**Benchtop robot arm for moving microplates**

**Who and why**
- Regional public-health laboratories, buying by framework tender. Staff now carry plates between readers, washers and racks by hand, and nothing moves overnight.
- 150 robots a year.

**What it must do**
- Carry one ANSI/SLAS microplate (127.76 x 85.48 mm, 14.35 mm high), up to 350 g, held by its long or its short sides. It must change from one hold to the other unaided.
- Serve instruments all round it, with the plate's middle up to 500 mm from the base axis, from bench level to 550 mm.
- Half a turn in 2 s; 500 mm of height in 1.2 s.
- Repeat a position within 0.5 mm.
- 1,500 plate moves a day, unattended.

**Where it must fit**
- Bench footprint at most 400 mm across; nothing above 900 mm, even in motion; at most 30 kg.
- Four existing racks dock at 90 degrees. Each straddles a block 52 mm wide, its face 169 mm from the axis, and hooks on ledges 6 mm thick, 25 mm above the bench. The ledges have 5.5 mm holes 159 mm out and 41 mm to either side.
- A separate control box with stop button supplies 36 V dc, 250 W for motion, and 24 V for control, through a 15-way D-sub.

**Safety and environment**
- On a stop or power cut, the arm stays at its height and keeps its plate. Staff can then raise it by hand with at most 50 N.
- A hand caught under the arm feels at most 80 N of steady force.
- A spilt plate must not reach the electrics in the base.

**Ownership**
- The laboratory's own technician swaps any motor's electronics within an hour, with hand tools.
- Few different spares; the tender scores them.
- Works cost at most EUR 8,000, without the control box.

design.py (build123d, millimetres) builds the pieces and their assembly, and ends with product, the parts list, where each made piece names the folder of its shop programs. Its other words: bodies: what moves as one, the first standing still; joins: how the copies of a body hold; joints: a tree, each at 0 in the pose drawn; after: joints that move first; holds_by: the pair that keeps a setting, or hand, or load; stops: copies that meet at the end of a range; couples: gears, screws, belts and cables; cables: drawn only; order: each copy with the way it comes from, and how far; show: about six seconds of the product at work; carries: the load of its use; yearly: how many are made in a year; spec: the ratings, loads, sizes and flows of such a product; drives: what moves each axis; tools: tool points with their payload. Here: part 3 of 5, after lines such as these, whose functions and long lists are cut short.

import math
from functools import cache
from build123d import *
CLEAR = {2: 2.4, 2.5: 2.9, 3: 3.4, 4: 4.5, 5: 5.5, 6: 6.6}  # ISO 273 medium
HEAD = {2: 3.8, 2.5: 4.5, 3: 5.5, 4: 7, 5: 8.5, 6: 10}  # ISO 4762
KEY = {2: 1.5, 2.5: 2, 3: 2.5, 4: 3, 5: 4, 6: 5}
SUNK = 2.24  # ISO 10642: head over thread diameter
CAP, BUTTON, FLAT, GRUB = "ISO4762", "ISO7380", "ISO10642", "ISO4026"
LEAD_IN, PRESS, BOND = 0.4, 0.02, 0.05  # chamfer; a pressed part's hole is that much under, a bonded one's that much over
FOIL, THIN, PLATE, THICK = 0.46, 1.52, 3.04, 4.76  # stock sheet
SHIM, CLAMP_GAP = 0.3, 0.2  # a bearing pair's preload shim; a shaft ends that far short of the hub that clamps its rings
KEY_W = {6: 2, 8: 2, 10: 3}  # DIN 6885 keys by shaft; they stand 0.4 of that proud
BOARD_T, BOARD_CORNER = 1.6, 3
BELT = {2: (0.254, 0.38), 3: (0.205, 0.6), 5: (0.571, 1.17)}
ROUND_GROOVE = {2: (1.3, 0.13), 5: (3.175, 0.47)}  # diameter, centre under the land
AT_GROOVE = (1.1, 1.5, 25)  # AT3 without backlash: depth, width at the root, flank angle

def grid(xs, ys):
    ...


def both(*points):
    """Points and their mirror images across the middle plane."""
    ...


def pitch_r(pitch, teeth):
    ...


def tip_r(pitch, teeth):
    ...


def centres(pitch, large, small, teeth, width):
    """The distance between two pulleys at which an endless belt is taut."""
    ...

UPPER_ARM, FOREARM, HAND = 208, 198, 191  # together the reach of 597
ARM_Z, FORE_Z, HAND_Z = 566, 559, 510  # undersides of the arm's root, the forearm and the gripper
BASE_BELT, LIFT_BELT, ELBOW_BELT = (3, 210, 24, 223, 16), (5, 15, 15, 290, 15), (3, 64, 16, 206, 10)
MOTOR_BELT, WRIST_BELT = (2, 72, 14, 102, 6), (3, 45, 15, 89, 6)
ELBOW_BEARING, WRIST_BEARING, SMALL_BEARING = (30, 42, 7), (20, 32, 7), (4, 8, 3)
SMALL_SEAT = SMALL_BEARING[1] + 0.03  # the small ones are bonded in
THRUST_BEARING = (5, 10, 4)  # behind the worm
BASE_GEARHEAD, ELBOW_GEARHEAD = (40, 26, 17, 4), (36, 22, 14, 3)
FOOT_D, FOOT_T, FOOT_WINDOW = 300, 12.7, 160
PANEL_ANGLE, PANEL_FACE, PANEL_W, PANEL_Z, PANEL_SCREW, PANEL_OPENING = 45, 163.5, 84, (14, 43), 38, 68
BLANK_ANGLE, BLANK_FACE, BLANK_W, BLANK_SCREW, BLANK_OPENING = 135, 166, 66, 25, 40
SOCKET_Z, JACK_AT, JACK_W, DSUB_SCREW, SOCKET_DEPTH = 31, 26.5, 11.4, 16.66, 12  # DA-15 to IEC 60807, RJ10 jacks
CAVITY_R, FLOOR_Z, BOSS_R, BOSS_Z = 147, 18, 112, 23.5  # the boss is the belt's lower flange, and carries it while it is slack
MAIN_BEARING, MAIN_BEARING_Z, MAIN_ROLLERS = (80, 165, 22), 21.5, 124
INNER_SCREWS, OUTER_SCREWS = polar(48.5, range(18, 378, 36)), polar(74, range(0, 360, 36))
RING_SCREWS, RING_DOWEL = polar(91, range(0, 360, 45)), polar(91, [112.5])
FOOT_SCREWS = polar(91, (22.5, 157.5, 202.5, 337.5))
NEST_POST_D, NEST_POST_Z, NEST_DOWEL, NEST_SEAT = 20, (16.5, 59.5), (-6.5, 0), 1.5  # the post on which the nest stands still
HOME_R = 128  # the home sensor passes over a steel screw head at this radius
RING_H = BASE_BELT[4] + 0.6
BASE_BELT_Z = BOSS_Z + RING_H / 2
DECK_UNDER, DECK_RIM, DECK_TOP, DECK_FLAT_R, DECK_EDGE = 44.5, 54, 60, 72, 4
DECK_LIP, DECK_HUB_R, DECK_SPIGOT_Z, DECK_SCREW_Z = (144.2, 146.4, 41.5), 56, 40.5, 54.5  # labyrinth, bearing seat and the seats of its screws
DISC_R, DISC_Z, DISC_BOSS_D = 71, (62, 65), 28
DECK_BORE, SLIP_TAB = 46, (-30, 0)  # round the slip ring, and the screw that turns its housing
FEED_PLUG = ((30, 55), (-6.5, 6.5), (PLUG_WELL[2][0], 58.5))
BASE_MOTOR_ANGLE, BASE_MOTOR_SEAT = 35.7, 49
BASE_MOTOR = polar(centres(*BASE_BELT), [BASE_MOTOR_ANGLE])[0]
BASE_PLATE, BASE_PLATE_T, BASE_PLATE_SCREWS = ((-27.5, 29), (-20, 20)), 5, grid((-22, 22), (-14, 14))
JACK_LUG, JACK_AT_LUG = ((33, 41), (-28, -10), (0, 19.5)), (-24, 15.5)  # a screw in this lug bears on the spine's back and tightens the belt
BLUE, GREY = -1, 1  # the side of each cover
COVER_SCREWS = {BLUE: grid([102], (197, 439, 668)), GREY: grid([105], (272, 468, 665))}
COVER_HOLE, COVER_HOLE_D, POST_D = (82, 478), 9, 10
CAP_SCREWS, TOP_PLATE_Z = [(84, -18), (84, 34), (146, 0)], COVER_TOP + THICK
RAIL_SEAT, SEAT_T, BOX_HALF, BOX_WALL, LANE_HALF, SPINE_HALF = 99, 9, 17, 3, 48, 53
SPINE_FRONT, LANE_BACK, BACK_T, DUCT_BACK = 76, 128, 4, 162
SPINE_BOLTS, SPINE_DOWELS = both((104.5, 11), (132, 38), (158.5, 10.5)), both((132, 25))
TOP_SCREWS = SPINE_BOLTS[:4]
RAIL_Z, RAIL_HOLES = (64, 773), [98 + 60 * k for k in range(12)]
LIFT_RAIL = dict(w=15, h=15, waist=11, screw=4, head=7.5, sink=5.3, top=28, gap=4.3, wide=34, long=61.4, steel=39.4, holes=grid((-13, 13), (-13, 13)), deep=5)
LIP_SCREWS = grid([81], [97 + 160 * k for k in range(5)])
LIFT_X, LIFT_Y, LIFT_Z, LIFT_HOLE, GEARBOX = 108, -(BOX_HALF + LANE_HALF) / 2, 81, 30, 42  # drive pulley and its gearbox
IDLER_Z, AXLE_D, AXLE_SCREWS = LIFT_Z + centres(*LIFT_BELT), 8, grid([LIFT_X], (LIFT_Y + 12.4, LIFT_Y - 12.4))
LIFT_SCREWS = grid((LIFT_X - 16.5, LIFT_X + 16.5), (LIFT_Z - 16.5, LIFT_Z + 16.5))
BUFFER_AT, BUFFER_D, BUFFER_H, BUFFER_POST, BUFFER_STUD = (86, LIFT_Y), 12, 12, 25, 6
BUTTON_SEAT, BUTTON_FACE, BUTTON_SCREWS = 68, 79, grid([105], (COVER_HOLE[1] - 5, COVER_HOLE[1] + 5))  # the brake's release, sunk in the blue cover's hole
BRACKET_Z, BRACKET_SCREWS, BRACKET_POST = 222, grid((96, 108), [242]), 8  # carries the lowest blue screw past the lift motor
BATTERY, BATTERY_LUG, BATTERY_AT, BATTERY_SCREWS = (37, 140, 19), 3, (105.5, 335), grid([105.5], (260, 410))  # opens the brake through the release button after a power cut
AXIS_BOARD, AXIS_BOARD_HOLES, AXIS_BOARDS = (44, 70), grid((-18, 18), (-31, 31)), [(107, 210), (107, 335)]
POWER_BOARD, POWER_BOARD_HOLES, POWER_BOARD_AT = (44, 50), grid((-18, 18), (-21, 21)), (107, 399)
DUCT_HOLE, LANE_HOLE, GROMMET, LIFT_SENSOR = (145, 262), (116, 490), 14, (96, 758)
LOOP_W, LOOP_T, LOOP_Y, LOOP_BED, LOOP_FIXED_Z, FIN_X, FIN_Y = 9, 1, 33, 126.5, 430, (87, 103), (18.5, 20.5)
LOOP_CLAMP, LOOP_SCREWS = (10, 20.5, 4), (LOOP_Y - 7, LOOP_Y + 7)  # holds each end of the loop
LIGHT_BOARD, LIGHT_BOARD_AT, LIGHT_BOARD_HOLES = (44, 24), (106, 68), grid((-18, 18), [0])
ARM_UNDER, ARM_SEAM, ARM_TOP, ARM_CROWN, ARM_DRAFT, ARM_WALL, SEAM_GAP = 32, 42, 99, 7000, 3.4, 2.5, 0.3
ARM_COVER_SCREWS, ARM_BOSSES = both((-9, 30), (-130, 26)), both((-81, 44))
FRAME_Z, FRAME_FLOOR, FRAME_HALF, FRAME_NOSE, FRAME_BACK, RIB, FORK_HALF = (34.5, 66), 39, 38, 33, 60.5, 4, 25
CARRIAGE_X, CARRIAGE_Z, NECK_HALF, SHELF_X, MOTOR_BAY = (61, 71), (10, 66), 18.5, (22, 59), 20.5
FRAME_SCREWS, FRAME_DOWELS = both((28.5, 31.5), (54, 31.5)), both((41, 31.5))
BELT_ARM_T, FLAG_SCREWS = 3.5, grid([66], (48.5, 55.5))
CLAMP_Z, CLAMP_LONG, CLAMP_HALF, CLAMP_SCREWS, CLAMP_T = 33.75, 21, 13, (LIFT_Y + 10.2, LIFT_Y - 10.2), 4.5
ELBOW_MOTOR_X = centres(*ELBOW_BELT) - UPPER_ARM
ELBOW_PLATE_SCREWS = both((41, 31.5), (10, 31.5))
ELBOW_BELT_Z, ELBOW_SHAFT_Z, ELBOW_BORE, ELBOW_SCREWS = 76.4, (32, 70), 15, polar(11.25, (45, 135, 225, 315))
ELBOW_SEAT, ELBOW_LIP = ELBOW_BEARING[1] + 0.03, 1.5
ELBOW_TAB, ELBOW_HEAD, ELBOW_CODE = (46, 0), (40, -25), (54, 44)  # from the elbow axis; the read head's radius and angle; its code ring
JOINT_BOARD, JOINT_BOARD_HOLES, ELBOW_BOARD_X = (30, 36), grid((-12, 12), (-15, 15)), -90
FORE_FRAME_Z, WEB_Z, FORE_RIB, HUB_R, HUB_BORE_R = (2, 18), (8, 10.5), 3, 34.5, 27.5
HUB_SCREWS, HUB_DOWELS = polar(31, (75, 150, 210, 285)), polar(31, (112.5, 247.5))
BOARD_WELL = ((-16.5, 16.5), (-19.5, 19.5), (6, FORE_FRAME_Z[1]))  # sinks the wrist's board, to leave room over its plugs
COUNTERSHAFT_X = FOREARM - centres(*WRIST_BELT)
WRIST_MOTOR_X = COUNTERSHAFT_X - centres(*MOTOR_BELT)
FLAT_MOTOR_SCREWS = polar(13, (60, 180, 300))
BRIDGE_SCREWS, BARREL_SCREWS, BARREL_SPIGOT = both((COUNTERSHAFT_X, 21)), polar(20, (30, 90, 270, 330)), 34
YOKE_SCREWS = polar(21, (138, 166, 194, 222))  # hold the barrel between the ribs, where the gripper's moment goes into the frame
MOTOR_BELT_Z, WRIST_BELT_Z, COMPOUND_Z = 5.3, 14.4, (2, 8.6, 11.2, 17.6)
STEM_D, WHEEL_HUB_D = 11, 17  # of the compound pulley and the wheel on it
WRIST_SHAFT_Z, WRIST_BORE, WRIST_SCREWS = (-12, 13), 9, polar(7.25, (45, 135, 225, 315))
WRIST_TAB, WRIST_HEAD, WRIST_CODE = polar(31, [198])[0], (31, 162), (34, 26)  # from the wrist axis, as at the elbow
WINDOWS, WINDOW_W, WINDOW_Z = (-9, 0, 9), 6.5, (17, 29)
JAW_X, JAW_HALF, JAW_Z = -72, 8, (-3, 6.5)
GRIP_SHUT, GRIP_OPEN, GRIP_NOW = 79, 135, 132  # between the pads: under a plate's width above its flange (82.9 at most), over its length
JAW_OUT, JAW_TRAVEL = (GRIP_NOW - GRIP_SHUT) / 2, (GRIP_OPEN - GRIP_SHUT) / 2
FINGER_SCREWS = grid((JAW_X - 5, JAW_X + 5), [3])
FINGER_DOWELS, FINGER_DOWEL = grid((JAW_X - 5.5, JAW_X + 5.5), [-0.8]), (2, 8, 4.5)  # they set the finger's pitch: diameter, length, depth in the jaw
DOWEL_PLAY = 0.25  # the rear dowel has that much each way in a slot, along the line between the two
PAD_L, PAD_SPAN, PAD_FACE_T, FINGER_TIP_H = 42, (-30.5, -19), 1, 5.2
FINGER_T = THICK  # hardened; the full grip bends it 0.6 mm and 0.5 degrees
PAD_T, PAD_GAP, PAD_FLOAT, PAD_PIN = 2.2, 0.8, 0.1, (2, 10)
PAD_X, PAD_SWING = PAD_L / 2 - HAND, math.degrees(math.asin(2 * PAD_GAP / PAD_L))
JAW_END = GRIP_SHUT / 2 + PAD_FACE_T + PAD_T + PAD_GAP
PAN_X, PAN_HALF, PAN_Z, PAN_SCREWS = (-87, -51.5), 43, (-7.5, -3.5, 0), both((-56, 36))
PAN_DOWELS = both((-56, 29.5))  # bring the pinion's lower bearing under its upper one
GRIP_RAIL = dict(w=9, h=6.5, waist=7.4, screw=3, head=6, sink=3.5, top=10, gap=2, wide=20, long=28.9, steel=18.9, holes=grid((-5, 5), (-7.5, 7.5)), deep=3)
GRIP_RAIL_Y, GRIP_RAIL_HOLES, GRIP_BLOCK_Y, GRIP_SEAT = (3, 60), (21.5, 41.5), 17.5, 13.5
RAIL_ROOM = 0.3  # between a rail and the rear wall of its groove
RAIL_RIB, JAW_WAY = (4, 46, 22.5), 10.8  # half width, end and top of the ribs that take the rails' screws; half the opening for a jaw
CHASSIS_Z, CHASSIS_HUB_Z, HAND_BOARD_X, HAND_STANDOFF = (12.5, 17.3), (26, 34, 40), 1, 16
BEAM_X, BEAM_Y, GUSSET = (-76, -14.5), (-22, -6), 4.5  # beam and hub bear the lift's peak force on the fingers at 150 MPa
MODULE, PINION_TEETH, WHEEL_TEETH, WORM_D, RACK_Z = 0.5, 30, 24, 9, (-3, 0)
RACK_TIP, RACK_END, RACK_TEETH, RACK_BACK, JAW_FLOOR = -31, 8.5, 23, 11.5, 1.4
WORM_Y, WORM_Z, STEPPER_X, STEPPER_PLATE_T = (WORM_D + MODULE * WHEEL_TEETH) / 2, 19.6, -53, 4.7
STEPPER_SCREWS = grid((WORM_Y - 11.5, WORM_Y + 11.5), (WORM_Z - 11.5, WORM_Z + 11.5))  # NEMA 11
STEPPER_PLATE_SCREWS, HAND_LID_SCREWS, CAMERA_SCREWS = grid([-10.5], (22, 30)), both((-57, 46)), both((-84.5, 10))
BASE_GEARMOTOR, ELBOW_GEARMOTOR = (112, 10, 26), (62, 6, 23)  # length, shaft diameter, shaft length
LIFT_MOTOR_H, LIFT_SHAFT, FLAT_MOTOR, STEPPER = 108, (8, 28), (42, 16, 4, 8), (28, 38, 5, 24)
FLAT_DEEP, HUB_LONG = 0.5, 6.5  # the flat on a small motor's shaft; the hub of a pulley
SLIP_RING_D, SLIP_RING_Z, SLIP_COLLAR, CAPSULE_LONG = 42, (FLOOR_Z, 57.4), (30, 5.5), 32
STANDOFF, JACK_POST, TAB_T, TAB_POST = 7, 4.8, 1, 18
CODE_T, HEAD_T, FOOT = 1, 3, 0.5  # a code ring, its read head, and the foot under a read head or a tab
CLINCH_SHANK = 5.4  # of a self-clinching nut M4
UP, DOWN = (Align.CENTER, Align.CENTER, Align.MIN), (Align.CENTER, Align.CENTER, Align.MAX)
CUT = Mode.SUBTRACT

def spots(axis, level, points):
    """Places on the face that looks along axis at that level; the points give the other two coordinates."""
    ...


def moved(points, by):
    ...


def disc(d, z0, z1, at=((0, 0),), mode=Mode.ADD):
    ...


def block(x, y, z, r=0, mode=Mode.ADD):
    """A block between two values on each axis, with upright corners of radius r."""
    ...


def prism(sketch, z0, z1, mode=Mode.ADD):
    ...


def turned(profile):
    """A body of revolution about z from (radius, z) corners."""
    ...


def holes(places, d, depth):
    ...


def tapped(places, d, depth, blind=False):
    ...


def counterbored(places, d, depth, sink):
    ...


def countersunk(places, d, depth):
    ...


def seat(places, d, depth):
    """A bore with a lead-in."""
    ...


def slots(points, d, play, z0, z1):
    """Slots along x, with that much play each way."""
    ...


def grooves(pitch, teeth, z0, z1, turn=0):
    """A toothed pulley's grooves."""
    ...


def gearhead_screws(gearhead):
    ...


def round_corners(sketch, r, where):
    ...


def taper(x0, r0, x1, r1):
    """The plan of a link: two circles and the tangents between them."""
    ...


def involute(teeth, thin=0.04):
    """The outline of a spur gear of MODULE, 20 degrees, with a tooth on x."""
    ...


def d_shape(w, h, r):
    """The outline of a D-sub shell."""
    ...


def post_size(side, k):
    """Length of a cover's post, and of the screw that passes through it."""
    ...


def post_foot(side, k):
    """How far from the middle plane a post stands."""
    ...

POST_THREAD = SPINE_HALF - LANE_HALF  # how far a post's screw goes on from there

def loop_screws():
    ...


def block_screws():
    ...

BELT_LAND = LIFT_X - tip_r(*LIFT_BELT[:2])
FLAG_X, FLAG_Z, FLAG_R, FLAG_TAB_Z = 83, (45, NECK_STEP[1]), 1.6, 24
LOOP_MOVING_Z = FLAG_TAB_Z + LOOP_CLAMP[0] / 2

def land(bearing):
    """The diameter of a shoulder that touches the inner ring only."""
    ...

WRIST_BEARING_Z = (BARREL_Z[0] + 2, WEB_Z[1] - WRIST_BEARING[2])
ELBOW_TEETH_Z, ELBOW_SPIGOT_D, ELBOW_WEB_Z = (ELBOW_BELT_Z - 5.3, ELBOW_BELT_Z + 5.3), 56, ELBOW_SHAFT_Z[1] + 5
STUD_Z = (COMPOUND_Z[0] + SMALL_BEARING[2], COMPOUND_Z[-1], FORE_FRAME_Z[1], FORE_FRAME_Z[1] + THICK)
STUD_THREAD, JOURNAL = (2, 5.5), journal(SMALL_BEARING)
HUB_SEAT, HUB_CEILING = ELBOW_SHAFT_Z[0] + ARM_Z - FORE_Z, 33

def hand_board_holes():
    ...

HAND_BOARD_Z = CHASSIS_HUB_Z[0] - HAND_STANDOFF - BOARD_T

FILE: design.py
def make_hand_chassis():
    (low, high), hub = CHASSIS_Z, CHASSIS_HUB_Z
    (front, back), (near, far) = BEAM_X, BEAM_Y
    bay = STEPPER_X - STEPPER_PLATE_T - 3  # the stepper's plate goes down through the chassis with its screws
    with BuildPart() as part:
        with BuildSketch(Plane.XY.offset(low)) as plan:
            Polygon((-81, -54), (-53, -54), (-53, -27), (-48, near), (back, near), (back, far), (bay, far), (bay, 26), (-53, 26), (-53, 54), (-81, 54),
                    (-81, 24), (-88, 16), (-88, -16), (-81, -24), align=None)
            round_corners(plan, 3.3, lambda v: any(math.dist((v.X, v.Y), p) < 0.01 for p in ((bay, far), (bay, 26), (-81, 24), (-81, -24), (-53, -27))))
        extrude(amount=high - low)
        with BuildSketch(Plane.XY.offset(high)) as beam:
            Polygon((front, near), (back, near), (back, far), (STEPPER_X, far), (STEPPER_X, near + GUSSET), (front, near + GUSSET), align=None)
            fillet(beam.vertices().sort_by_distance((STEPPER_X, near + GUSSET, 0))[0], 2.4)
        extrude(amount=hub[1] - high)
        for side in (1, -1):
            block((JAW_X - RAIL_RIB[0], JAW_X + RAIL_RIB[0]), (-side * (near + GUSSET), side * RAIL_RIB[1]), (high, RAIL_RIB[2]))
        with BuildSketch(Plane.XY.offset(hub[0])) as head:
            Circle(22.4)
            with Locations((back, 0)):
                Rectangle(20, 60, align=(Align.MAX, Align.CENTER), mode=CUT)
            with Locations((0, near)):
                Rectangle(25, far - near, align=(Align.MAX, Align.MIN))
            fillet(head.vertices().sort_by_distance((back, far, 0))[0], 6.4)
        extrude(amount=hub[1] - hub[0])
        disc(land(WRIST_BEARING), hub[1], hub[2])  # bears on the lower inner ring
        seat(spots("+Z", hub[2], [(0, 0)]), WRIST_BEARING[0] + 0.03, 3 + CLAMP_GAP)
        disc(WRIST_BORE + 0.6, hub[0], hub[2], mode=CUT)
        holes(spots("-Z", hub[0], WRIST_SCREWS), CLEAR[2.5], hub[2] - hub[0])
        tapped(spots("-Z", hub[0], hand_board_holes()), 2.5, hub[1] - hub[0])
        # both rails are laid against the front wall of one groove, which lines them up with the pinion's bearing
        block((JAW_X - GRIP_RAIL["w"] / 2, JAW_X + GRIP_RAIL["w"] / 2 + RAIL_ROOM), (-60, 60), (low, GRIP_SEAT), mode=CUT)
        disc(14, low, GRIP_SEAT, [(JAW_X, 0)], CUT)
        seat(spots("-Z", GRIP_SEAT, [(JAW_X, 0)]), SMALL_SEAT, SMALL_BEARING[2])
        disc(7, low, high, [(JAW_X, 0)], CUT)
        block((JAW_X - 8.5, STEPPER_X), (WORM_Y - 5.1, WORM_Y + 5.1), (WORM_Z - 5.3, high), 3.3, CUT)  # room for the worm
        block((JAW_X + 5.5, STEPPER_X), (WORM_Y - 5.3, WORM_Y + 5.3), CHASSIS_Z, 3.3, CUT)  # and for its set screw
        tapped(spots("-Z", GRIP_SEAT, both(*grid([JAW_X], GRIP_RAIL_HOLES))), 3, 5.8, blind=True)
        tapped(spots("-Z", low, PAN_SCREWS), 3, high - low)
        holes(spots("-Z", low, PAN_DOWELS), 3 - PRESS, high - low)
        holes(spots("-Z", low, HAND_LID_SCREWS), CLEAR[2.5], high - low)
        holes(spots("-Z", low, CAMERA_SCREWS), CLEAR[2], high - low)
        tapped(spots("-X", STEPPER_X, STEPPER_PLATE_SCREWS), 3, 7, blind=True)
    return part.part


THRUST_SEAT = 1


def make_stepper_plate():
    """Gripping pushes the worm toward the motor with 43 N: a thrust bearing leads that into this plate, and the rotor yields on its wave washer."""
    t, worm = STEPPER_PLATE_T, [(WORM_Y, WORM_Z)]
    with BuildPart() as part:
        with BuildSketch() as plan:  # across and up, as it stands
            Polygon((-15, CHASSIS_Z[1] + 0.5), (-5, CHASSIS_Z[1] + 0.5), (-5, WORM_Z - 14.4), (WORM_Y + 14.2, WORM_Z - 14.4), (WORM_Y + 14.2, WORM_Z + 14.2), (-15, WORM_Z + 14.2), align=None)
            fillet(plan.vertices(), 1.6)
        extrude(amount=t)
        seat(spots("+Z", t, worm), 22.02, 2.2)  # NEMA 11 pilot
        seat(spots("-Z", 0, worm), THRUST_BEARING[1] + 0.03, THRUST_SEAT)
        disc(THRUST_BEARING[0] + 0.5, 0, t, worm, CUT)
        holes(spots("+Z", t, STEPPER_SCREWS), 2.7, t)
        holes(spots("+Z", t, STEPPER_PLATE_SCREWS), CLEAR[3], t)
    return part.part


def make_hand_pan():
    with BuildPart() as part:
        block(PAN_X, (-PAN_HALF, PAN_HALF), (PAN_Z[0], PAN_Z[2]), 7)
        block((JAW_X - JAW_HALF - 0.5, JAW_X + JAW_HALF + 0.5), (-PAN_HALF, PAN_HALF), PAN_Z[1:], mode=CUT)
        block((JAW_X - 13.2, JAW_X + 13.2), (-RACK_END - JAW_TRAVEL, RACK_END + JAW_TRAVEL), PAN_Z[1:], 1.6, CUT)  # its ends stop the racks
        seat(spots("+Z", PAN_Z[1], [(JAW_X, 0)]), SMALL_SEAT, SMALL_BEARING[2])
        disc(6.5, PAN_Z[0], PAN_Z[1], [(JAW_X, 0)], CUT)
        countersunk(spots("-Z", PAN_Z[0], PAN_SCREWS), 3, -PAN_Z[0])
        holes(spots("+Z", PAN_Z[2], PAN_DOWELS), 3 + PRESS, 4.5)
    return part.part


PINION_R = MODULE * PINION_TEETH / 2
SLIDING, PINION_SEAT = SMALL_BEARING[0] / 2 - 0.01, GRIP_SEAT + SMALL_BEARING[2]  # the upper bearing is pressed on and locates it; the lower one and the wheel slide on
PINION_PROFILE = [(0, PAN_Z[1] - 3), (SLIDING - 0.3, PAN_Z[1] - 3), (SLIDING, PAN_Z[1] - 2.7), (SLIDING, RACK_Z[0]), (PINION_R + MODULE, RACK_Z[0]),
                  (PINION_R + MODULE, RACK_Z[1]), (2.6, RACK_Z[1]), (2.6, GRIP_SEAT), (JOURNAL, GRIP_SEAT), (JOURNAL, PINION_SEAT), (SLIDING, PINION_SEAT + 0.5),
                  (SLIDING, 26.7), (SLIDING - 0.3, 27), (0, 27)]
WHEEL_SCREW_Z, PINION_FLAT = 24.6, (1.6, 22.2, 27)  # the flat for the wheel's set screw: from the axis, low and high end


def make_grip_pinion():
    with BuildPart() as part:
        turned(PINION_PROFILE)
        disc(2 * PINION_R + 2, *RACK_Z, mode=CUT)
        prism(involute(PINION_TEETH), *RACK_Z)
        block((-3, -PINION_FLAT[0]), (-3, 3), PINION_FLAT[1:], mode=CUT)
    return part.part


JAW_FACE = GRIP_SEAT - GRIP_RAIL["top"]
RACK_GAPS = [-JAW_OUT + math.pi * MODULE * k for k in range(-3, RACK_TEETH - 3)]


def jaw_screws():
    return [(x, GRIP_BLOCK_Y + y) for y, x in GRIP_RAIL["holes"]]


def jaw_end(points, out=0):
    """Places of the finger, on the jaw's end face or that far beyond it."""
    return spots("+Y", JAW_END + out, moved(points, (-JAW_X, 0)))


def jaw_blank():
    """A jaw before its rack is cut, drawn shut; y runs out from the pinion."""
    near, under, wide = 5, RACK_Z[1] + 0.4, GRIP_RAIL["wide"] / 2  # its floor passes over the pinion and the other rack
    with BuildPart() as part:
        block((-wide, wide), (near, GRIP_BLOCK_Y + GRIP_RAIL["steel"] / 2), (under, JAW_FACE))
        block((-JAW_HALF, JAW_HALF), (near, JAW_END), (under, JAW_FACE))
        block((-JAW_HALF, JAW_HALF), (GRIP_BLOCK_Y + GRIP_RAIL["long"] / 2 + 0.5, JAW_END), (JAW_FACE, JAW_Z[1]))
        block((-JAW_HALF, JAW_HALF), (-RACK_TIP, JAW_END), (JAW_Z[0], JAW_FACE))  # shut, the other jaw's rack stops here
        block((-RACK_BACK, MODULE - PINION_R), (RACK_TIP, RACK_END), RACK_Z)
        block((-RACK_BACK, MODULE - PINION_R), (near, RACK_END), (RACK_Z[0], JAW_FACE))
        block((-RACK_BACK, -wide), (near, GRIP_BLOCK_Y), (under, JAW_FACE + 2))  # the block lies against this edge, which sets the mesh
        counterbored(spots("-Z", under, jaw_screws()), 3, JAW_FACE - under, JAW_FACE - under - JAW_FLOOR)
        tapped(jaw_end(FINGER_SCREWS), 3, 7, blind=True)
        holes(jaw_end(FINGER_DOWELS), FINGER_DOWEL[0] - PRESS, FINGER_DOWEL[2] + 0.5)
    return part.part


def make_jaw():
    half, slope = math.pi * MODULE / 4 + 0.02, MODULE * math.tan(math.radians(20))
    with BuildPart() as part:
        add(jaw_blank())
        with BuildSketch(Plane.XY.offset(RACK_Z[0])):
            with Locations(*grid([-PINION_R], RACK_GAPS)):
                Polygon((MODULE, half + slope), (-1.25 * MODULE, half - 1.25 * slope), (-1.25 * MODULE, 1.25 * slope - half), (MODULE, -half - slope), align=None)
        extrude(amount=RACK_Z[1] - RACK_Z[0], mode=CUT)
    return part.part


def make_finger():
    top, tip = PAD_SPAN[1], PAD_SPAN[1] - FINGER_TIP_H
    with BuildPart() as part:
        with BuildSketch() as plan:  # along and up, as it stands
            Polygon((JAW_X + 8.5, JAW_Z[1]), (JAW_X - 8.5, JAW_Z[1]), (JAW_X - 10, -4.5), (-102.5, top), (-HAND, top), (-HAND, tip), (PAD_L - HAND, tip),
                    (PAD_L - HAND + 3, top - 4), (-101, top - 4), (JAW_X - 3, -9.5), (JAW_X + 8.5, -6.5), align=None)
            round_corners(plan, 1, lambda v: True)
        extrude(amount=FINGER_T)
        holes(spots("+Z", FINGER_T, FINGER_SCREWS), CLEAR[3], FINGER_T)
        holes(spots("+Z", FINGER_T, FINGER_DOWELS[:1]), FINGER_DOWEL[0] + PRESS, FINGER_T)
        slots(FINGER_DOWELS[1:], FINGER_DOWEL[0] + PRESS, DOWEL_PLAY, 0, FINGER_T)
        holes(spots("+Y", top, [(PAD_X, FINGER_T / 2)]), PAD_PIN[0] + 0.1, FINGER_TIP_H)
    return part.part


def make_pad_block():
    """Along and up, as it stands; z runs out from the grip face."""
    ledge, out = PAD_SPAN[1] - FINGER_TIP_H - PAD_FLOAT, PAD_T + PAD_GAP + FINGER_T
    with BuildPart() as part:
        block((-PAD_L / 2, PAD_L / 2), PAD_SPAN, (0, out), 0.8)
        block((-PAD_L, PAD_L), (ledge, 0), (PAD_T, out), mode=CUT)
        holes(spots("+Y", ledge, [(0, out - FINGER_T / 2)]), PAD_PIN[0] - PRESS, ledge - PAD_SPAN[0])
    return part.part


def make_grip_face():
    with BuildPart() as part:
        block((0.5 - PAD_L / 2, PAD_L / 2 - 0.5), (PAD_SPAN[0] + 0.5, PAD_SPAN[1] - 0.5), (0, PAD_FACE_T), 1)
    return part.part


# ---------------------------------------------------------------- bought parts
def hexagon(across, z0, z1, mode=Mode.ADD, at=((0, 0),)):
    with BuildSketch() as plan:
        with Locations(*at):
            RegularPolygon(across / 2, 6, major_radius=False)
    prism(plan.sketch, z0, z1, mode)


@cache
def make_screw(kind, d, long):
    r, tip = d / 2, 0.1 * d
    head = {CAP: [(HEAD[d] / 2, 0), (HEAD[d] / 2, d - tip), (HEAD[d] / 2 - tip, d), (0, d)], FLAT: [(SUNK * r, 0), (0, 0)]}.get(kind, [(0, 0)])
    top = {CAP: d, BUTTON: 0.55 * d}.get(kind, 0)
    with BuildPart() as part:
        turned([(0, -long), (r - tip, -long), (r, tip - long), (r, (1 - SUNK) * r if kind == FLAT else 0), *head])
        if kind == BUTTON:
            with BuildSketch(Plane.XZ):
                with BuildLine():
                    Polyline((0.4 * d, top), (0, top), (0, 0), (0.95 * d, 0), (0.95 * d, tip))
                    RadiusArc((0.95 * d, tip), (0.4 * d, top), -1.2 * d)
                make_face()
            revolve(axis=Axis.Z)
        hexagon({CAP: KEY[d], GRUB: d / 2}.get(kind, 0.64 * d), top - 0.4 * d, top, CUT)
    return part.part


def make_sleeve(outside, bore, z0, z1):
    """A dowel, washer, insert or code ring."""
    with BuildPart() as part:
        disc(outside, z0, z1)
        if bore:
            disc(bore, z0, z1, mode=CUT)
    return part.part


def race(bearing, off):
    r, wide = bearing[0] / 2 + 0.16 * (bearing[1] - bearing[0]) + off, bearing[2]
    return [(r, 0), (r, 0.3 * wide), (r + 0.2 * wide, wide / 2), (r, 0.7 * wide), (r, wide)]


def bearing_ring(bearing, d, off):
    with BuildPart() as part:
        turned([(d / 2, bearing[2]), (d / 2, 0), *race(bearing, off)])
    return part.part


def make_inner_ring(bearing):
    return bearing_ring(bearing, bearing[0], 0)


def make_outer_ring(bearing):
    return bearing_ring(bearing, bearing[1], 0.05)


def standoff_thread(d, long):
    return min(5 if d < 4 else 8, long - 1)


def make_standoff(d, long, stud=4):
    with BuildPart() as part:
        hexagon(d + 2 if d < 4 else HEAD[d], 0, long)
        disc(d, -stud, 0)
        holes(spots("+Z", long, [(0, 0)]), d, standoff_thread(d, long))
    return part.part


def make_pad_pin():
    d, long = PAD_PIN
    with BuildPart() as part:
        turned([(0, -long), (d / 2 - 0.2, -long), (d / 2, 0.6 - long), (d / 2, 0), (1.75, 0), (1.5, 0.7), (0.8, 1.2), (0, 1.3)])
    return part.part


def make_clinch_nut():
    with BuildPart() as part:
        disc(7.9, 0, 2)
        disc(CLINCH_SHANK, -0.9, 0)
        disc(4, -0.9, 2, mode=CUT)
    return part.part


BUTTON_BUSH, BUTTON_BODY, BUTTON_LUGS = 6.5, 6.5, 3

THIN_NUT, CLAMP_NUT = (8, 13, 4), (2.5, 5, 2)  # thread, across flats, height


def make_release_button():
    """Its shoulder is at z = 0, with the body and two solder lugs behind it."""
    with BuildPart() as part:
        disc(10, -BUTTON_BODY, 0)
        disc(8, 0, BUTTON_BUSH)
        disc(6.5, BUTTON_BUSH, BUTTON_FACE - BUTTON_SEAT)
        for x in (-2.5, 2.5):
            block((x - 1, x + 1), (-0.3, 0.3), (-BUTTON_BODY - BUTTON_LUGS, -BUTTON_BODY))
    return part.part


def make_battery():
    """Eight cells side by side in a case with a lug at each end; its back is at z = 0."""
    wide, long, high = BATTERY
    with BuildPart() as part:
        block((-wide / 2, wide / 2), (-long / 2, long / 2), (0, high), 2)
        block((-6, 6), (-long / 2 - 9.5, long / 2 + 9.5), (0, BATTERY_LUG), 2)
        holes(spots("+Z", BATTERY_LUG, moved(BATTERY_SCREWS, (-BATTERY_AT[0], -BATTERY_AT[1]))), CLEAR[3], BATTERY_LUG)
    return part.part


def make_nut(d, across, high):
    with BuildPart() as part:
        hexagon(across, 0, high)
        disc(d, 0, high, mode=CUT)
    return part.part


def make_grommet(wall):
    r = GROMMET / 2
    with BuildPart() as part:
        turned([(r - 1.5, -wall - 1.5), (r + 1.5, -wall - 1.5), (r + 1.5, -wall), (r, -wall), (r, 0), (r + 1.5, 0), (r + 1.5, 1.5), (r - 1.5, 1.5)])
    return part.part


def make_buffer():
    with BuildPart() as part:
        disc(BUFFER_D, 0, BUFFER_H)
        disc(4, -BUFFER_STUD, 0)
    return part.part


def make_main_outer_ring():
    _, outside, wide = MAIN_BEARING
    with BuildPart() as part:
        turned([(MAIN_ROLLERS / 2 + 0.1, 0), (outside / 2, 0), (outside / 2, wide), (MAIN_ROLLERS / 2 + 0.1, wide),
                (MAIN_ROLLERS / 2 + 0.1, wide / 2 + 4), (MAIN_ROLLERS / 2 + 4.1, wide / 2), (MAIN_ROLLERS / 2 + 0.1, wide / 2 - 4)])
        counterbored(spots("+Z", wide, OUTER_SCREWS), 5, wide, 5.4)
    return part.part


def make_main_inner_ring():
    bore, _, wide = MAIN_BEARING
    with BuildPart() as part:
        turned([(bore / 2, 0), (MAIN_ROLLERS / 2, 0), (MAIN_ROLLERS / 2, wide / 2 - 4), (MAIN_ROLLERS / 2 + 4, wide / 2),
                (MAIN_ROLLERS / 2, wide / 2 + 4), (MAIN_ROLLERS / 2, wide), (bore / 2, wide)])
        tapped(spots("+Z", wide, INNER_SCREWS), 5, wide)
    return part.part


def rail_section(rail, play=0):
    w, waist, h = rail["w"] / 2 + play, rail["waist"] / 2 + play, rail["h"]
    side = [(w, 0), (w, 0.35 * h), (waist, 0.45 * h), (waist, 0.65 * h), (w, 0.75 * h), (w, h + play)]
    with BuildSketch(Plane.YZ) as section:
        Polygon(*side, *[(-y, z) for y, z in side[::-1]], align=None)
    return section.sketch


def make_rail(rail, span, stations):
    with BuildPart() as part:
        extrude(Pos(span[0], 0, 0) * rail_section(rail), span[1] - span[0], dir=(1, 0, 0))
        places = spots("+Z", rail["h"], grid(stations, [0]))
        holes(places, CLEAR[rail["screw"]], rail["h"])
        holes(places, rail["head"], rail["sink"])
    return part.part


def make_rail_block(rail):
    long, steel, wide = rail["long"] / 2, rail["steel"] / 2, rail["wide"] / 2
    with BuildPart() as part:
        block((-steel, steel), (-wide, wide), (rail["gap"], rail["top"]))
        block((-long, long), (0.3 - wide, wide - 0.3), (rail["gap"], rail["top"] - 0.5))
        extrude(rail_section(rail, 0.04), long, both=True, mode=CUT)
        tapped(spots("+Z", rail["top"], rail["holes"]), rail["screw"], rail["deep"])
    return part.part


def make_belt(pitch, large, small, teeth, wide):
    """An endless toothed belt round a pulley at the origin and a smaller one on x."""
    under, over = BELT[pitch]
    r1, r2, c = pitch_r(pitch, large), pitch_r(pitch, small), centres(pitch, large, small, teeth, wide)
    a = math.asin((r1 - r2) / c)
    wrap, run, loop = r1 * (math.pi / 2 + a), c * math.cos(a), pitch * teeth

    def at(s, h):  # s along the pitch line from the rearmost point, h outside it
        side, s = (1, s) if s <= loop / 2 else (-1, loop - s)
        straight, beyond = min(max(s - wrap, 0), run), max(s - wrap - run, 0)
        turn = min(s, wrap) / r1 + beyond / r2
        x, r = (c, r2 + h) if beyond else (0, r1 + h)
        along = 0 if beyond else straight
        return x - r * math.cos(turn) + along * math.cos(a), side * (r * math.sin(turn) - along * math.sin(a))

    if pitch in ROUND_GROOVE:
        d, sunk = ROUND_GROOVE[pitch]
        high, foot, crest = sunk + 0.4 * d, 0.42 * d, 0.22 * d
    else:
        high, root, flank = AT_GROOVE
        foot, crest = root / 2 + high * math.tan(math.radians(flank)), root / 2
    tooth = [(-foot, -under), (-crest, -under - high), (crest, -under - high), (foot, -under)]
    with BuildPart() as part:
        with BuildSketch(Plane.XY.offset(-wide / 2)):
            add(taper(0, r1 + over, c, r2 + over))
            Polygon(*[at(k * pitch + u, h) for k in range(teeth) for u, h in tooth][::-1], align=None, mode=CUT)
        extrude(amount=wide)
    return part.part


def hub_screw_z(wide):
    return wide / 2 + 1.5 + HUB_LONG / 2


def hub_screw(hub):
    return 4 if hub > 15 else 3


def key_top(shaft):
    return shaft / 2 + 0.4 * KEY_W[shaft]


def make_pulley(pitch, teeth, wide, bore, hub=0, flat=False, open_below=False):
    """A flanged pulley with a keyway on x and a set screw over it in a hub that stands up, or with a flat on x in its bore."""
    half, r = wide / 2 + (0.5 if pitch > 2 else 0.2), tip_r(pitch, teeth)
    flange = 1 if pitch > 2 else 0.5
    with BuildPart() as part:
        disc(2 * r, -half, half)
        grooves(pitch, teeth, -half, half)
        disc(2 * r + pitch + 0.4, half, half + flange)
        if not open_below:
            disc(2 * r + pitch + 0.4, -half - flange, -half)
        if hub:
            disc(hub, half + flange, half + flange + HUB_LONG)
            tapped(spots("+X", hub / 2, [(0, hub_screw_z(wide))]), hub_screw(hub), hub / 2)
            block((0, key_top(bore) + 0.2), (-KEY_W[bore] / 2, KEY_W[bore] / 2), (-20, 20), mode=CUT)
        disc(bore, -20, 20, mode=CUT)
        if flat:
            block((bore / 2 - FLAT_DEEP, bore / 2), (-bore / 2, bore / 2), (-half - flange, half + flange))
    return part.part


def make_countershaft_wheel():
    """Its hub keeps the second belt up."""
    low, high, shoulder, _ = COMPOUND_Z
    with BuildPart() as part:
        disc(2 * tip_r(*MOTOR_BELT[:2]), low, high)
        grooves(*MOTOR_BELT[:2], low, high)
        disc(WHEEL_HUB_D, high, shoulder)
        disc(STEM_D, low, shoulder, mode=CUT)
    return part.part


def make_idler_sleeve():
    with BuildPart() as part:
        turned([(4, -9.3), (6, -9.3), (6, -4), (7, -4), (7, 4), (6, 4), (6, 9.3), (4, 9.3)])
    return part.part


def make_idler_wheel():
    with BuildPart() as part:
        add(make_pulley(5, LIFT_BELT[2], LIFT_BELT[4], 12.1))
        disc(14.1, -4.05, 4.05, mode=CUT)
    return part.part


def make_motor_shaft(d, long):
    """An output shaft, with its key or a flat on x; the motor's face is at z = 0."""
    with BuildPart() as part:
        disc(d, -8, long)
        disc(d + 4, -8, -4)
        if d in KEY_W:
            with BuildSketch(Plane.YZ):
                with Locations((0, long / 2 + 1.5)):
                    SlotOverall(long - 5, KEY_W[d], rotation=90)
            extrude(amount=key_top(d))
        else:
            block((d / 2 - FLAT_DEEP, d), (-d, d), (1.2, long), mode=CUT)
    return part.part


def shaft_room(d, z=5):
    disc(d + 0.1, -8, z, mode=CUT)
    disc(d + 4.1, -8.05, -3.95, mode=CUT)


def make_gearmotor(long, shaft, gearhead):
    d, pilot, _, screw = gearhead
    with BuildPart() as part:
        turned([(0, 2), (0, -long), (15, -long), (15, 10 - long), (17.8, 10 - long), (17.8, -0.45 * long), (d / 2, -0.45 * long), (d / 2, 0), (pilot / 2, 0), (pilot / 2, 2)])
        block((-19.5, -10), (7, 14), (-long, 8 - long), 1)  # lead exit
        tapped(spots("+Z", 0, gearhead_screws(gearhead)), screw, screw + 4)
        shaft_room(shaft)
    return part.part


def make_lift_motor():
    """Right-angle gearbox with the servo motor, its brake and its encoder standing on y."""
    half, top = GEARBOX / 2, GEARBOX / 2 + LIFT_MOTOR_H
    with BuildPart() as part:
        block((-half, half), (-half, half), (-GEARBOX, 0), 3)
        for across, y0, y1 in ((40, half, top - 52), (39, top - 52, top - 22), (36, top - 22, top)):
            with BuildSketch(Plane.XZ.offset(-y0)) as section:
                with Locations((0, -half)):
                    Rectangle(across, across)
                chamfer(section.vertices(), 4)
            extrude(amount=y0 - y1)
        disc(LIFT_HOLE - 0.1, 0, 1.5)
        counterbored(spots("-Z", -GEARBOX, moved(LIFT_SCREWS, (-LIFT_X, -LIFT_Z))), 4, GEARBOX, 2)
        shaft_room(LIFT_SHAFT[0])
    return part.part


def make_flat_motor():
    d, long, shaft, _ = FLAT_MOTOR
    with BuildPart() as part:
        disc(d, -long + 4, 0)
        disc(d - 12, -long, -long + 4)
        tapped(spots("+Z", 0, FLAT_MOTOR_SCREWS), 3, 5)
        shaft_room(shaft)
    return part.part


def make_stepper():
    across, long, shaft, _ = STEPPER
    with BuildPart() as part:
        with BuildSketch() as section:
            Rectangle(across, across)
            chamfer(section.vertices(), 1.8)
        extrude(amount=6 - long)
        disc(22, -long, 2)
        tapped(spots("+Z", 0, moved(STEPPER_SCREWS, (-WORM_Y, -WORM_Z))), 2.5, 4)
        shaft_room(shaft)
    return part.part


WORM_HALF, WORM_HUB = 6.3, 5


def make_worm():
    """A single right-hand thread; z = 0 faces the wheel, the hub lies below."""
    lead, r, slope = math.pi * MODULE, WORM_D / 2, math.tan(math.radians(20))
    half = lambda q: lead / 4 + 0.02 + (q - r) * slope
    with BuildSketch(Plane.XZ) as gap:
        Polygon(*[(q, side * half(q)) for q, side in ((r - 1.25 * MODULE, -1), (r + 1.2 * MODULE, -1), (r + 1.2 * MODULE, 1), (r - 1.25 * MODULE, 1))], align=None)
    turn = sweep(gap.sketch, Helix(lead, lead, r), is_frenet=True)
    with BuildPart() as part:
        disc(WORM_D + 2 * MODULE, -WORM_HALF - WORM_HUB, WORM_HALF)
        for k in range(-4, 5):
            add(Pos(0, 0, k * lead) * turn, mode=CUT)
        disc(STEPPER[2], -20, 20, mode=CUT)
        tapped(spots("+X", r + MODULE, [(0, -WORM_HALF - WORM_HUB / 2)]), 3, r)
    return part.part


def make_worm_wheel():
    """z = 0 is the middle of the teeth; the set screw stands on -x."""
    with BuildPart() as part:
        prism(involute(WHEEL_TEETH), -2, 2)
        disc(9.4, 2, WHEEL_SCREW_Z - WORM_Z + 2.4)
        disc(SMALL_BEARING[0], -2, 10, mode=CUT)
        tapped(spots("-X", -5, [(0, WHEEL_SCREW_Z - WORM_Z)]), 3, 5)
    return part.part


def make_base_slip_ring():
    """The inner half of a through-bore slip ring, which stands on the nest's post."""
    (low, high), (collar, long) = SLIP_RING_Z, SLIP_COLLAR
    with BuildPart() as part:
        disc(collar, low, low + long)
        disc(collar - 4, low, high)
        disc(collar, high - 6, high - 3)
        disc(NEST_POST_D + BOND, low, high, mode=CUT)
        tapped(spots("+X", collar / 2, [(0, low + long / 2)]), 3, collar / 2)
    return part.part


def make_base_slip_rotor():
    """Its housing, which the deck turns by a springy tab with a captive nut."""
    (low, high), (collar, long) = SLIP_RING_Z, SLIP_COLLAR
    with BuildPart() as part:
        disc(SLIP_RING_D, low + long + 0.5, high)
        block((SLIP_TAB[0] - 4, 0), (-4, 4), (DECK_SPIGOT_Z - TAB_T, DECK_SPIGOT_Z), 2)
        disc(6, DECK_SPIGOT_Z - 4, DECK_SPIGOT_Z, [SLIP_TAB])
        tapped(spots("+Z", DECK_SPIGOT_Z, [SLIP_TAB]), 3, 4)
        disc(collar - 3.9, low, high, mode=CUT)
        disc(collar + 0.1, high - 6.05, high - 2.95, mode=CUT)
    return part.part


def make_feed_plug():
    """An in-line plug in its socket, with the latch on top."""
    (x0, x1), across, (low, high) = FEED_PLUG
    with BuildPart() as part:
        block((x0, x1), across, (low, high - 2.5), 0.5)
        block((x0 + 9, x1 - 3), (-2, 2), (low, high), 0.5)
    return part.part


def make_capsule(bore):
    """The half of a slip ring that sits in a hollow shaft, whose end is at z = 0."""
    with BuildPart() as part:
        disc(bore, -CAPSULE_LONG, 0)
        disc(bore - 3.9, -8, 0, mode=CUT)
        disc(bore - 1.9, -8.05, -3.95, mode=CUT)
    return part.part


def make_capsule_core(bore, foot_z, tab, screw):
    """The other half, kept from turning by a tab."""
    tab_z = foot_z + FOOT
    with BuildPart() as part:
        disc(bore - 4, -8, tab_z)
        disc(bore - 2, -8, -4)
        disc(bore, tab_z, tab_z + 0.35 * bore)
        with BuildSketch(Plane.XY.offset(tab_z)):
            SlotCenterPoint((tab[0] / 2, tab[1] / 2), tab, 7)
        extrude(amount=TAB_T)
        disc(6, foot_z, tab_z, [tab])
        disc(CLEAR[screw], foot_z, tab_z + TAB_T, [tab], CUT)
    return part.part


def make_read_head():
    """Reaches from its screw toward -x, over or under a code ring."""
    with BuildPart() as part:
        block((-18, 3), (-2.5, 2.5), (FOOT, HEAD_T), 0.8)
        block((-3, 3), (-2.5, 2.5), (0, FOOT), 0.8)
        disc(2.2, 0, HEAD_T, mode=CUT)
    return part.part


def make_thrust_washer(turning):
    """The seated washer of the thrust bearing, or the turning one with the balls."""
    bore, outside, wide = THRUST_BEARING
    return make_sleeve(outside - 0.2, bore, 1.33, wide) if turning else make_sleeve(outside, bore + 0.2, 0, 1.3)


def make_dsub_socket():
    """Behind the panel, whose inner face is at z = 0."""
    with BuildPart() as part:
        block((-19.6, 19.6), (-6.25, 6.25), (-5, 0), 1)
        prism(d_shape(27, 10, 2.5), 1.5 - SOCKET_DEPTH, -5)
        block((-11, 11), (-3, 3), (-SOCKET_DEPTH, -5))  # it stands on its pin guide, over the solder joints beside it
        prism(d_shape(24.7, 7.9, 2.3), 0, 6)
        disc(1.1, 2, 6, [(2.74 * (k / 2 - 3.5), 1.42 - 2.84 * (k % 2)) for k in range(15)], CUT)
        tapped(spots("+Z", 0, grid((-DSUB_SCREW, DSUB_SCREW), [0])), 3, 5)
    return part.part


def make_modular_jack():
    with BuildPart() as part:
        block((-JACK_W / 2, JACK_W / 2), (-JACK_W / 2, JACK_W / 2), (-SOCKET_DEPTH, THIN), 0.6)
        block((-3.9, 3.9), (-2.4, 4.3), (-8, THIN), mode=CUT)
        block((-1.7, 1.7), (-4.6, 0), (-8, THIN), mode=CUT)
    return part.part


def make_camera():
    """Lens and two lamps look through the gripper's windows."""
    x, z = CAMERA_SCREWS[0][0], CHASSIS_Z[1]
    with BuildPart() as part:
        block((x - 3.5, x + 4.5), (-14, 14), (z, z + 12), 1)
        with Locations(*spots("-X", x - 3.5, grid(WINDOWS, [sum(WINDOW_Z) / 2]))):
            Cylinder(2.7, 2.5, align=UP)
        tapped(spots("-Z", z, CAMERA_SCREWS), 2, 5)
    return part.part


# ---------------------------------------------------------------- where things sit
PX, NX, PY, NY, PZ, NZ = (1, 0, 0), (-1, 0, 0), (0, 1, 0), (0, -1, 0), (0, 0, 1), (0, 0, -1)


def facing(origin, z_dir, x_dir=PX):
    return Plane(origin, x_dir, z_dir).location


def on(frame, places):
    return [frame * at for at in places]


def rim_frame(angle, face):
    return Rot(0, 0, angle) * facing((face, 0, sum(PANEL_Z) / 2), PX, PY)


ARM, FORE, GRIPPER = Pos(0, 0, ARM_Z), Pos(-UPPER_ARM, 0, FORE_Z), Pos(FOREARM - UPPER_ARM, 0, HAND_Z)
ELBOW, WRIST, COUNTERSHAFT = ARM * Pos(-UPPER_ARM, 0, 0), FORE * Pos(FOREARM, 0, 0), FORE * Pos(COUNTERSHAFT_X, 0, 0)
PANEL, BLANK = rim_frame(PANEL_ANGLE, PANEL_FACE), rim_frame(BLANK_ANGLE, BLANK_FACE)
SOCKETS = PANEL * Pos(0, SOCKET_Z - sum(PANEL_Z) / 2, 0)
BASE_DRIVE, BASE_PINION = facing((*BASE_MOTOR, BASE_MOTOR_SEAT + BASE_PLATE_T), NZ), Pos(*BASE_MOTOR, BASE_BELT_Z) * Rot(0, 0, BASE_MOTOR_ANGLE)
BASE_SLIDE = Pos(*BASE_MOTOR, BASE_MOTOR_SEAT)
LIFT_DRIVE, LIFT_PULLEY = facing((LIFT_X, -SPINE_HALF, LIFT_Z), PY, NX), facing((LIFT_X, LIFT_Y, LIFT_Z), NY, NZ)
IDLER, RAIL = facing((LIFT_X, LIFT_Y, IDLER_Z), NY, PZ), facing((RAIL_SEAT, 0, 0), NX, PZ)
LIPS = [Pos(0, 0, LIP_SCREWS[2][1]) * Rot(turn, 0, 0) for turn in (0, 180)]
POSTS = {(side, k): facing((x, side * post_foot(side, k), z), (0, side, 0)) for side in (BLUE, GREY) for k, (x, z) in enumerate(COVER_SCREWS[side])}
*AXIS_BOARD_SEATS, POWER_BOARD_SEAT = [facing((x, SPINE_HALF + STANDOFF, z), PY, NX) for x, z in (*AXIS_BOARDS, POWER_BOARD_AT)]
LIGHT_BOARD_SEAT, RELEASE = Pos(*LIGHT_BOARD_AT, TOP_PLATE_Z), facing((COVER_HOLE[0], -BUTTON_SEAT, COVER_HOLE[1]), NY)
JOINT_BOARD_SEATS = [ARM * Pos(ELBOW_BOARD_X, 0, FRAME_FLOOR + STANDOFF), FORE * Pos(0, 0, BOARD_WELL[2][0] + STANDOFF), GRIPPER * Pos(HAND_BOARD_X, 0, HAND_BOARD_Z)]
ELBOW_DRIVE, ELBOW_PINION = ARM * Pos(ELBOW_MOTOR_X, 0, FRAME_Z[1]), ARM * Pos(ELBOW_MOTOR_X, 0, ELBOW_BELT_Z)
WRIST_DRIVE = FORE * facing((WRIST_MOTOR_X, 0, WEB_Z[1]), NZ)
ELBOW_RINGS = on(ELBOW, [Pos(0, 0, FRAME_Z[0] + ELBOW_LIP), Pos(0, 0, FRAME_Z[1] - ELBOW_BEARING[2])])
WRIST_RINGS = on(WRIST, [Pos(0, 0, z) for z in WRIST_BEARING_Z])
READ_HEADS = [joint * Rot(0, 0, angle) * Pos(r, 0, z) for joint, (r, angle), z in ((ELBOW, ELBOW_HEAD, FRAME_Z[1]), (WRIST, WRIST_HEAD, FORE_FRAME_Z[1]))]
PINION, GRIP_DRIVE = GRIPPER * Pos(JAW_X, 0, 0), GRIPPER * facing((STEPPER_X, WORM_Y, WORM_Z), NX, NY)
SMALL_RINGS = on(COUNTERSHAFT, [Pos(0, 0, STUD_Z[0]), Pos(0, 0, STUD_Z[1] - SMALL_BEARING[2])]) + on(PINION, [Pos(0, 0, GRIP_SEAT), Pos(0, 0, PAN_Z[1] - SMALL_BEARING[2])])
WORM, THRUST = GRIP_DRIVE * Pos(0, 0, STEPPER_X - JAW_X), GRIP_DRIVE * Pos(0, 0, STEPPER_PLATE_T - THRUST_SEAT)
LOOP_CLAMPS = [ARM * facing((FLAG_X, LOOP_Y, LOOP_MOVING_Z), PX, PZ), facing((LOOP_BED, LOOP_Y, LOOP_FIXED_Z), NX, PZ)]
SIDES = [PINION * Rot(0, 0, turn) for turn in (0, 180)]
JAWS = [side * Pos(0, JAW_OUT, 0) for side in SIDES]
GRIP_RAILS = [side * facing((0, 0, GRIP_SEAT), NZ, PY) for side in SIDES]
FINGERS = on(GRIPPER, [facing((0, JAW_END + JAW_OUT + FINGER_T, 0), NY), facing((0, -JAW_END - JAW_OUT, 0), NY)])
PADS = on(GRIPPER, [facing((PAD_X, side * GRIP_NOW / 2, 0), (0, side, 0), (-side, 0, 0)) for side in (1, -1)])
PAD_PINS = on(GRIPPER, spots("+Z", PAD_SPAN[1], both((PAD_X, JAW_END + JAW_OUT + FINGER_T / 2))))


def pulley_screw(pulley, wide, shaft, long):
    return on(pulley, spots("+X", key_top(shaft) + long, [(0, hub_screw_z(wide))]))


def post_screw(side, k):
    long = post_size(side, k)[1]
    return CAP, 4, long, [POSTS[side, k] * Pos(0, 0, long - POST_THREAD)]


def board_spots(seats, points, z):
    return [at for seat_ in seats for at in on(seat_, spots("+Z", z, points))]


def column_board_spots(z):
    return board_spots(AXIS_BOARD_SEATS, AXIS_BOARD_HOLES, z) + board_spots([POWER_BOARD_SEAT], POWER_BOARD_HOLES, z)


# Each screw: its standard, thread, length and places. All but those of the covers go in with medium-strength threadlocker.
SCREWS = {
    "Foot screw": (FLAT, 5, 20, spots("-Z", 0, FOOT_SCREWS)),
    "Ring pulley screw": (CAP, 4, 20, spots("+Z", BOSS_Z + RING_H - 4.5, RING_SCREWS)),
    "Home flag screw": (BUTTON, 4, 5, spots("+Z", FLOOR_Z, [(-HOME_R, 0)])),
    "Slip ring screw": (GRUB, 3, 5, spots("+X", NEST_POST_D / 2 - 0.01 + 5, [(0, FLOOR_Z + SLIP_COLLAR[1] / 2)])),
    "Nest post screw": (CAP, 4, 12, spots("-Z", FOOT_T, [(0, 0)])),
    "Slip tab screw": (CAP, 3, 20, spots("+Z", DECK_SCREW_Z, [SLIP_TAB])),
    "Main bearing screw": (CAP, 5, 25, spots("+Z", MAIN_BEARING_Z + MAIN_BEARING[2] - 5.4, OUTER_SCREWS)),
    "Panel screw": (BUTTON, 3, 6, on(PANEL, spots("+Z", THIN, grid((-PANEL_SCREW, PANEL_SCREW), [0]))) + on(BLANK, spots("+Z", THIN, grid((-BLANK_SCREW, BLANK_SCREW), [0])))),
    "Spine bolt": (CAP, 6, 20, spots("-Z", DECK_UNDER + 6.5, SPINE_BOLTS)),
    "Deck screw": (CAP, 5, 25, spots("+Z", DECK_SCREW_Z, INNER_SCREWS)),
    "Disc screw": (FLAT, 4, 12, spots("+Z", DISC_Z[1], [(0, 0)])),
    "Base gearhead screw": (FLAT, 4, 12, on(BASE_SLIDE, spots("-Z", 0, gearhead_screws(BASE_GEARHEAD)))),
    "Base pinion screw": (GRUB, 4, 4, pulley_screw(BASE_PINION, BASE_BELT[4], BASE_GEARMOTOR[1], 4)),
    "Base drive screw": (CAP, 3, 10, on(BASE_SLIDE, spots("+Z", BASE_PLATE_T, BASE_PLATE_SCREWS))),
    "Jack screw": (CAP, 4, 16, spots("+X", LANE_BACK + BACK_T + 16, moved([JACK_AT_LUG], (BASE_MOTOR[1], BASE_MOTOR_SEAT)))),
    "Rail screw": (CAP, 4, 16, on(RAIL, spots("+Z", LIFT_RAIL["h"] - LIFT_RAIL["sink"], grid(RAIL_HOLES, [0])))),
    "Lift pulley screw": (GRUB, 4, 5, pulley_screw(LIFT_PULLEY, LIFT_BELT[4], LIFT_SHAFT[0], 5)),
    "Lift drive screw": (CAP, 4, 45, spots("-Y", 2 - SPINE_HALF - GEARBOX, LIFT_SCREWS)),
    "Top plate screw": (CAP, 4, 12, spots("+Z", TOP_PLATE_Z, TOP_SCREWS)),
    "Tension screw": (CAP, 3, 14, spots("+Z", TOP_PLATE_Z, AXLE_SCREWS)),
    "Lip screw": (FLAT, 3, 8, spots("+Y", SPINE_HALF + 2.5, LIP_SCREWS) + spots("-Y", -SPINE_HALF - 2.5, LIP_SCREWS)),
    "Bracket screw": (CAP, 4, 8, spots("-Y", -SPINE_HALF - PLATE, BRACKET_SCREWS)),
    "Button bracket screw": (CAP, 3, 6, spots("-Y", -SPINE_HALF - THIN, BUTTON_SCREWS)),
    "Battery screw": (CAP, 3, 8, spots("-Y", -SPINE_HALF - BATTERY_LUG, BATTERY_SCREWS)),
    "Flag clamp screw": (CAP, 2.5, 8, on(LOOP_CLAMPS[0], spots("+Z", LOOP_CLAMP[2], loop_screws()))),
    "Lane clamp screw": (CAP, 2.5, 8, on(LOOP_CLAMPS[1], spots("+Z", LOOP_CLAMP[2], loop_screws()))),
    "Column board screw": (CAP, 3, 5, column_board_spots(BOARD_T) + board_spots([LIGHT_BOARD_SEAT], LIGHT_BOARD_HOLES, BOARD_T)),
    "Lower blue screw": post_screw(BLUE, 0), "Middle blue screw": post_screw(BLUE, 1), "Upper blue screw": post_screw(BLUE, 2),
    "Lower grey screw": post_screw(GREY, 0), "Middle grey screw": post_screw(GREY, 1), "Upper grey screw": post_screw(GREY, 2),
    "Cap screw": (CAP, 3, 12, spots("+Z", TOP_PLATE_Z + 8, CAP_SCREWS)),
    "Carriage screw": (CAP, 4, 10, on(ARM, spots("-X", CARRIAGE_X[1] - 6, block_screws()))),
    "Belt clamp screw": (CAP, 3, 10, on(ARM, spots("+X", BELT_LAND + CLAMP_T, grid(CLAMP_SCREWS, [CLAMP_Z])))),
    "Flag screw": (BUTTON, 3, 6, on(ARM, spots("+Y", NECK_HALF + THIN, FLAG_SCREWS))),
    "Arm frame screw": (CAP, 5, 25, on(ARM, spots("+Z", FRAME_Z[0] + 15, FRAME_SCREWS))),
    "Elbow gearhead screw": (FLAT, 3, 8, on(ELBOW_DRIVE, spots("+Z", PLATE, gearhead_screws(ELBOW_GEARHEAD)))),
    "Elbow pinion screw": (GRUB, 3, 4, pulley_screw(ELBOW_PINION, ELBOW_BELT[4], ELBOW_GEARMOTOR[1], 4)),
    "Elbow drive screw": (CAP, 3, 8, on(ARM, spots("+Z", FRAME_Z[1] + PLATE, ELBOW_PLATE_SCREWS))),
    "Elbow sensor screw": (CAP, 2, 6, [READ_HEADS[0] * Pos(0, 0, HEAD_T)]),
    "Elbow tab screw": (CAP, 3, 5, on(ELBOW, spots("+Z", FRAME_Z[1] + TAB_POST + FOOT + TAB_T, [ELBOW_TAB]))),
    "Elbow board screw": (CAP, 2.5, 5, board_spots(JOINT_BOARD_SEATS[:1], JOINT_BOARD_HOLES, BOARD_T)),
    "Arm pan screw": (FLAT, 3, 8, on(ARM, spots("-Z", ARM_UNDER, ARM_COVER_SCREWS))),
    "Arm cover screw": (FLAT, 3, 10, on(ARM, spots("-Z", ARM_UNDER, ARM_BOSSES))),
    "Collar screw": (CAP, 3, 12, on(FORE, spots("-Z", HUB_CEILING, ELBOW_SCREWS))),
    "Elbow pulley screw": (CAP, 3, 10, on(ELBOW, spots("+Z", ELBOW_WEB_Z, ELBOW_SCREWS))),
    "Fore frame screw": (CAP, 3, 16, on(FORE, spots("-Z", FORE_FRAME_Z[0] + 6, HUB_SCREWS))),
    "Barrel screw": (FLAT, 2, 8, on(WRIST, spots("+Z", WEB_Z[1], BARREL_SCREWS))),
    "Barrel yoke screw": (FLAT, 3, 8, on(WRIST, spots("+Z", WEB_Z[1], YOKE_SCREWS))),
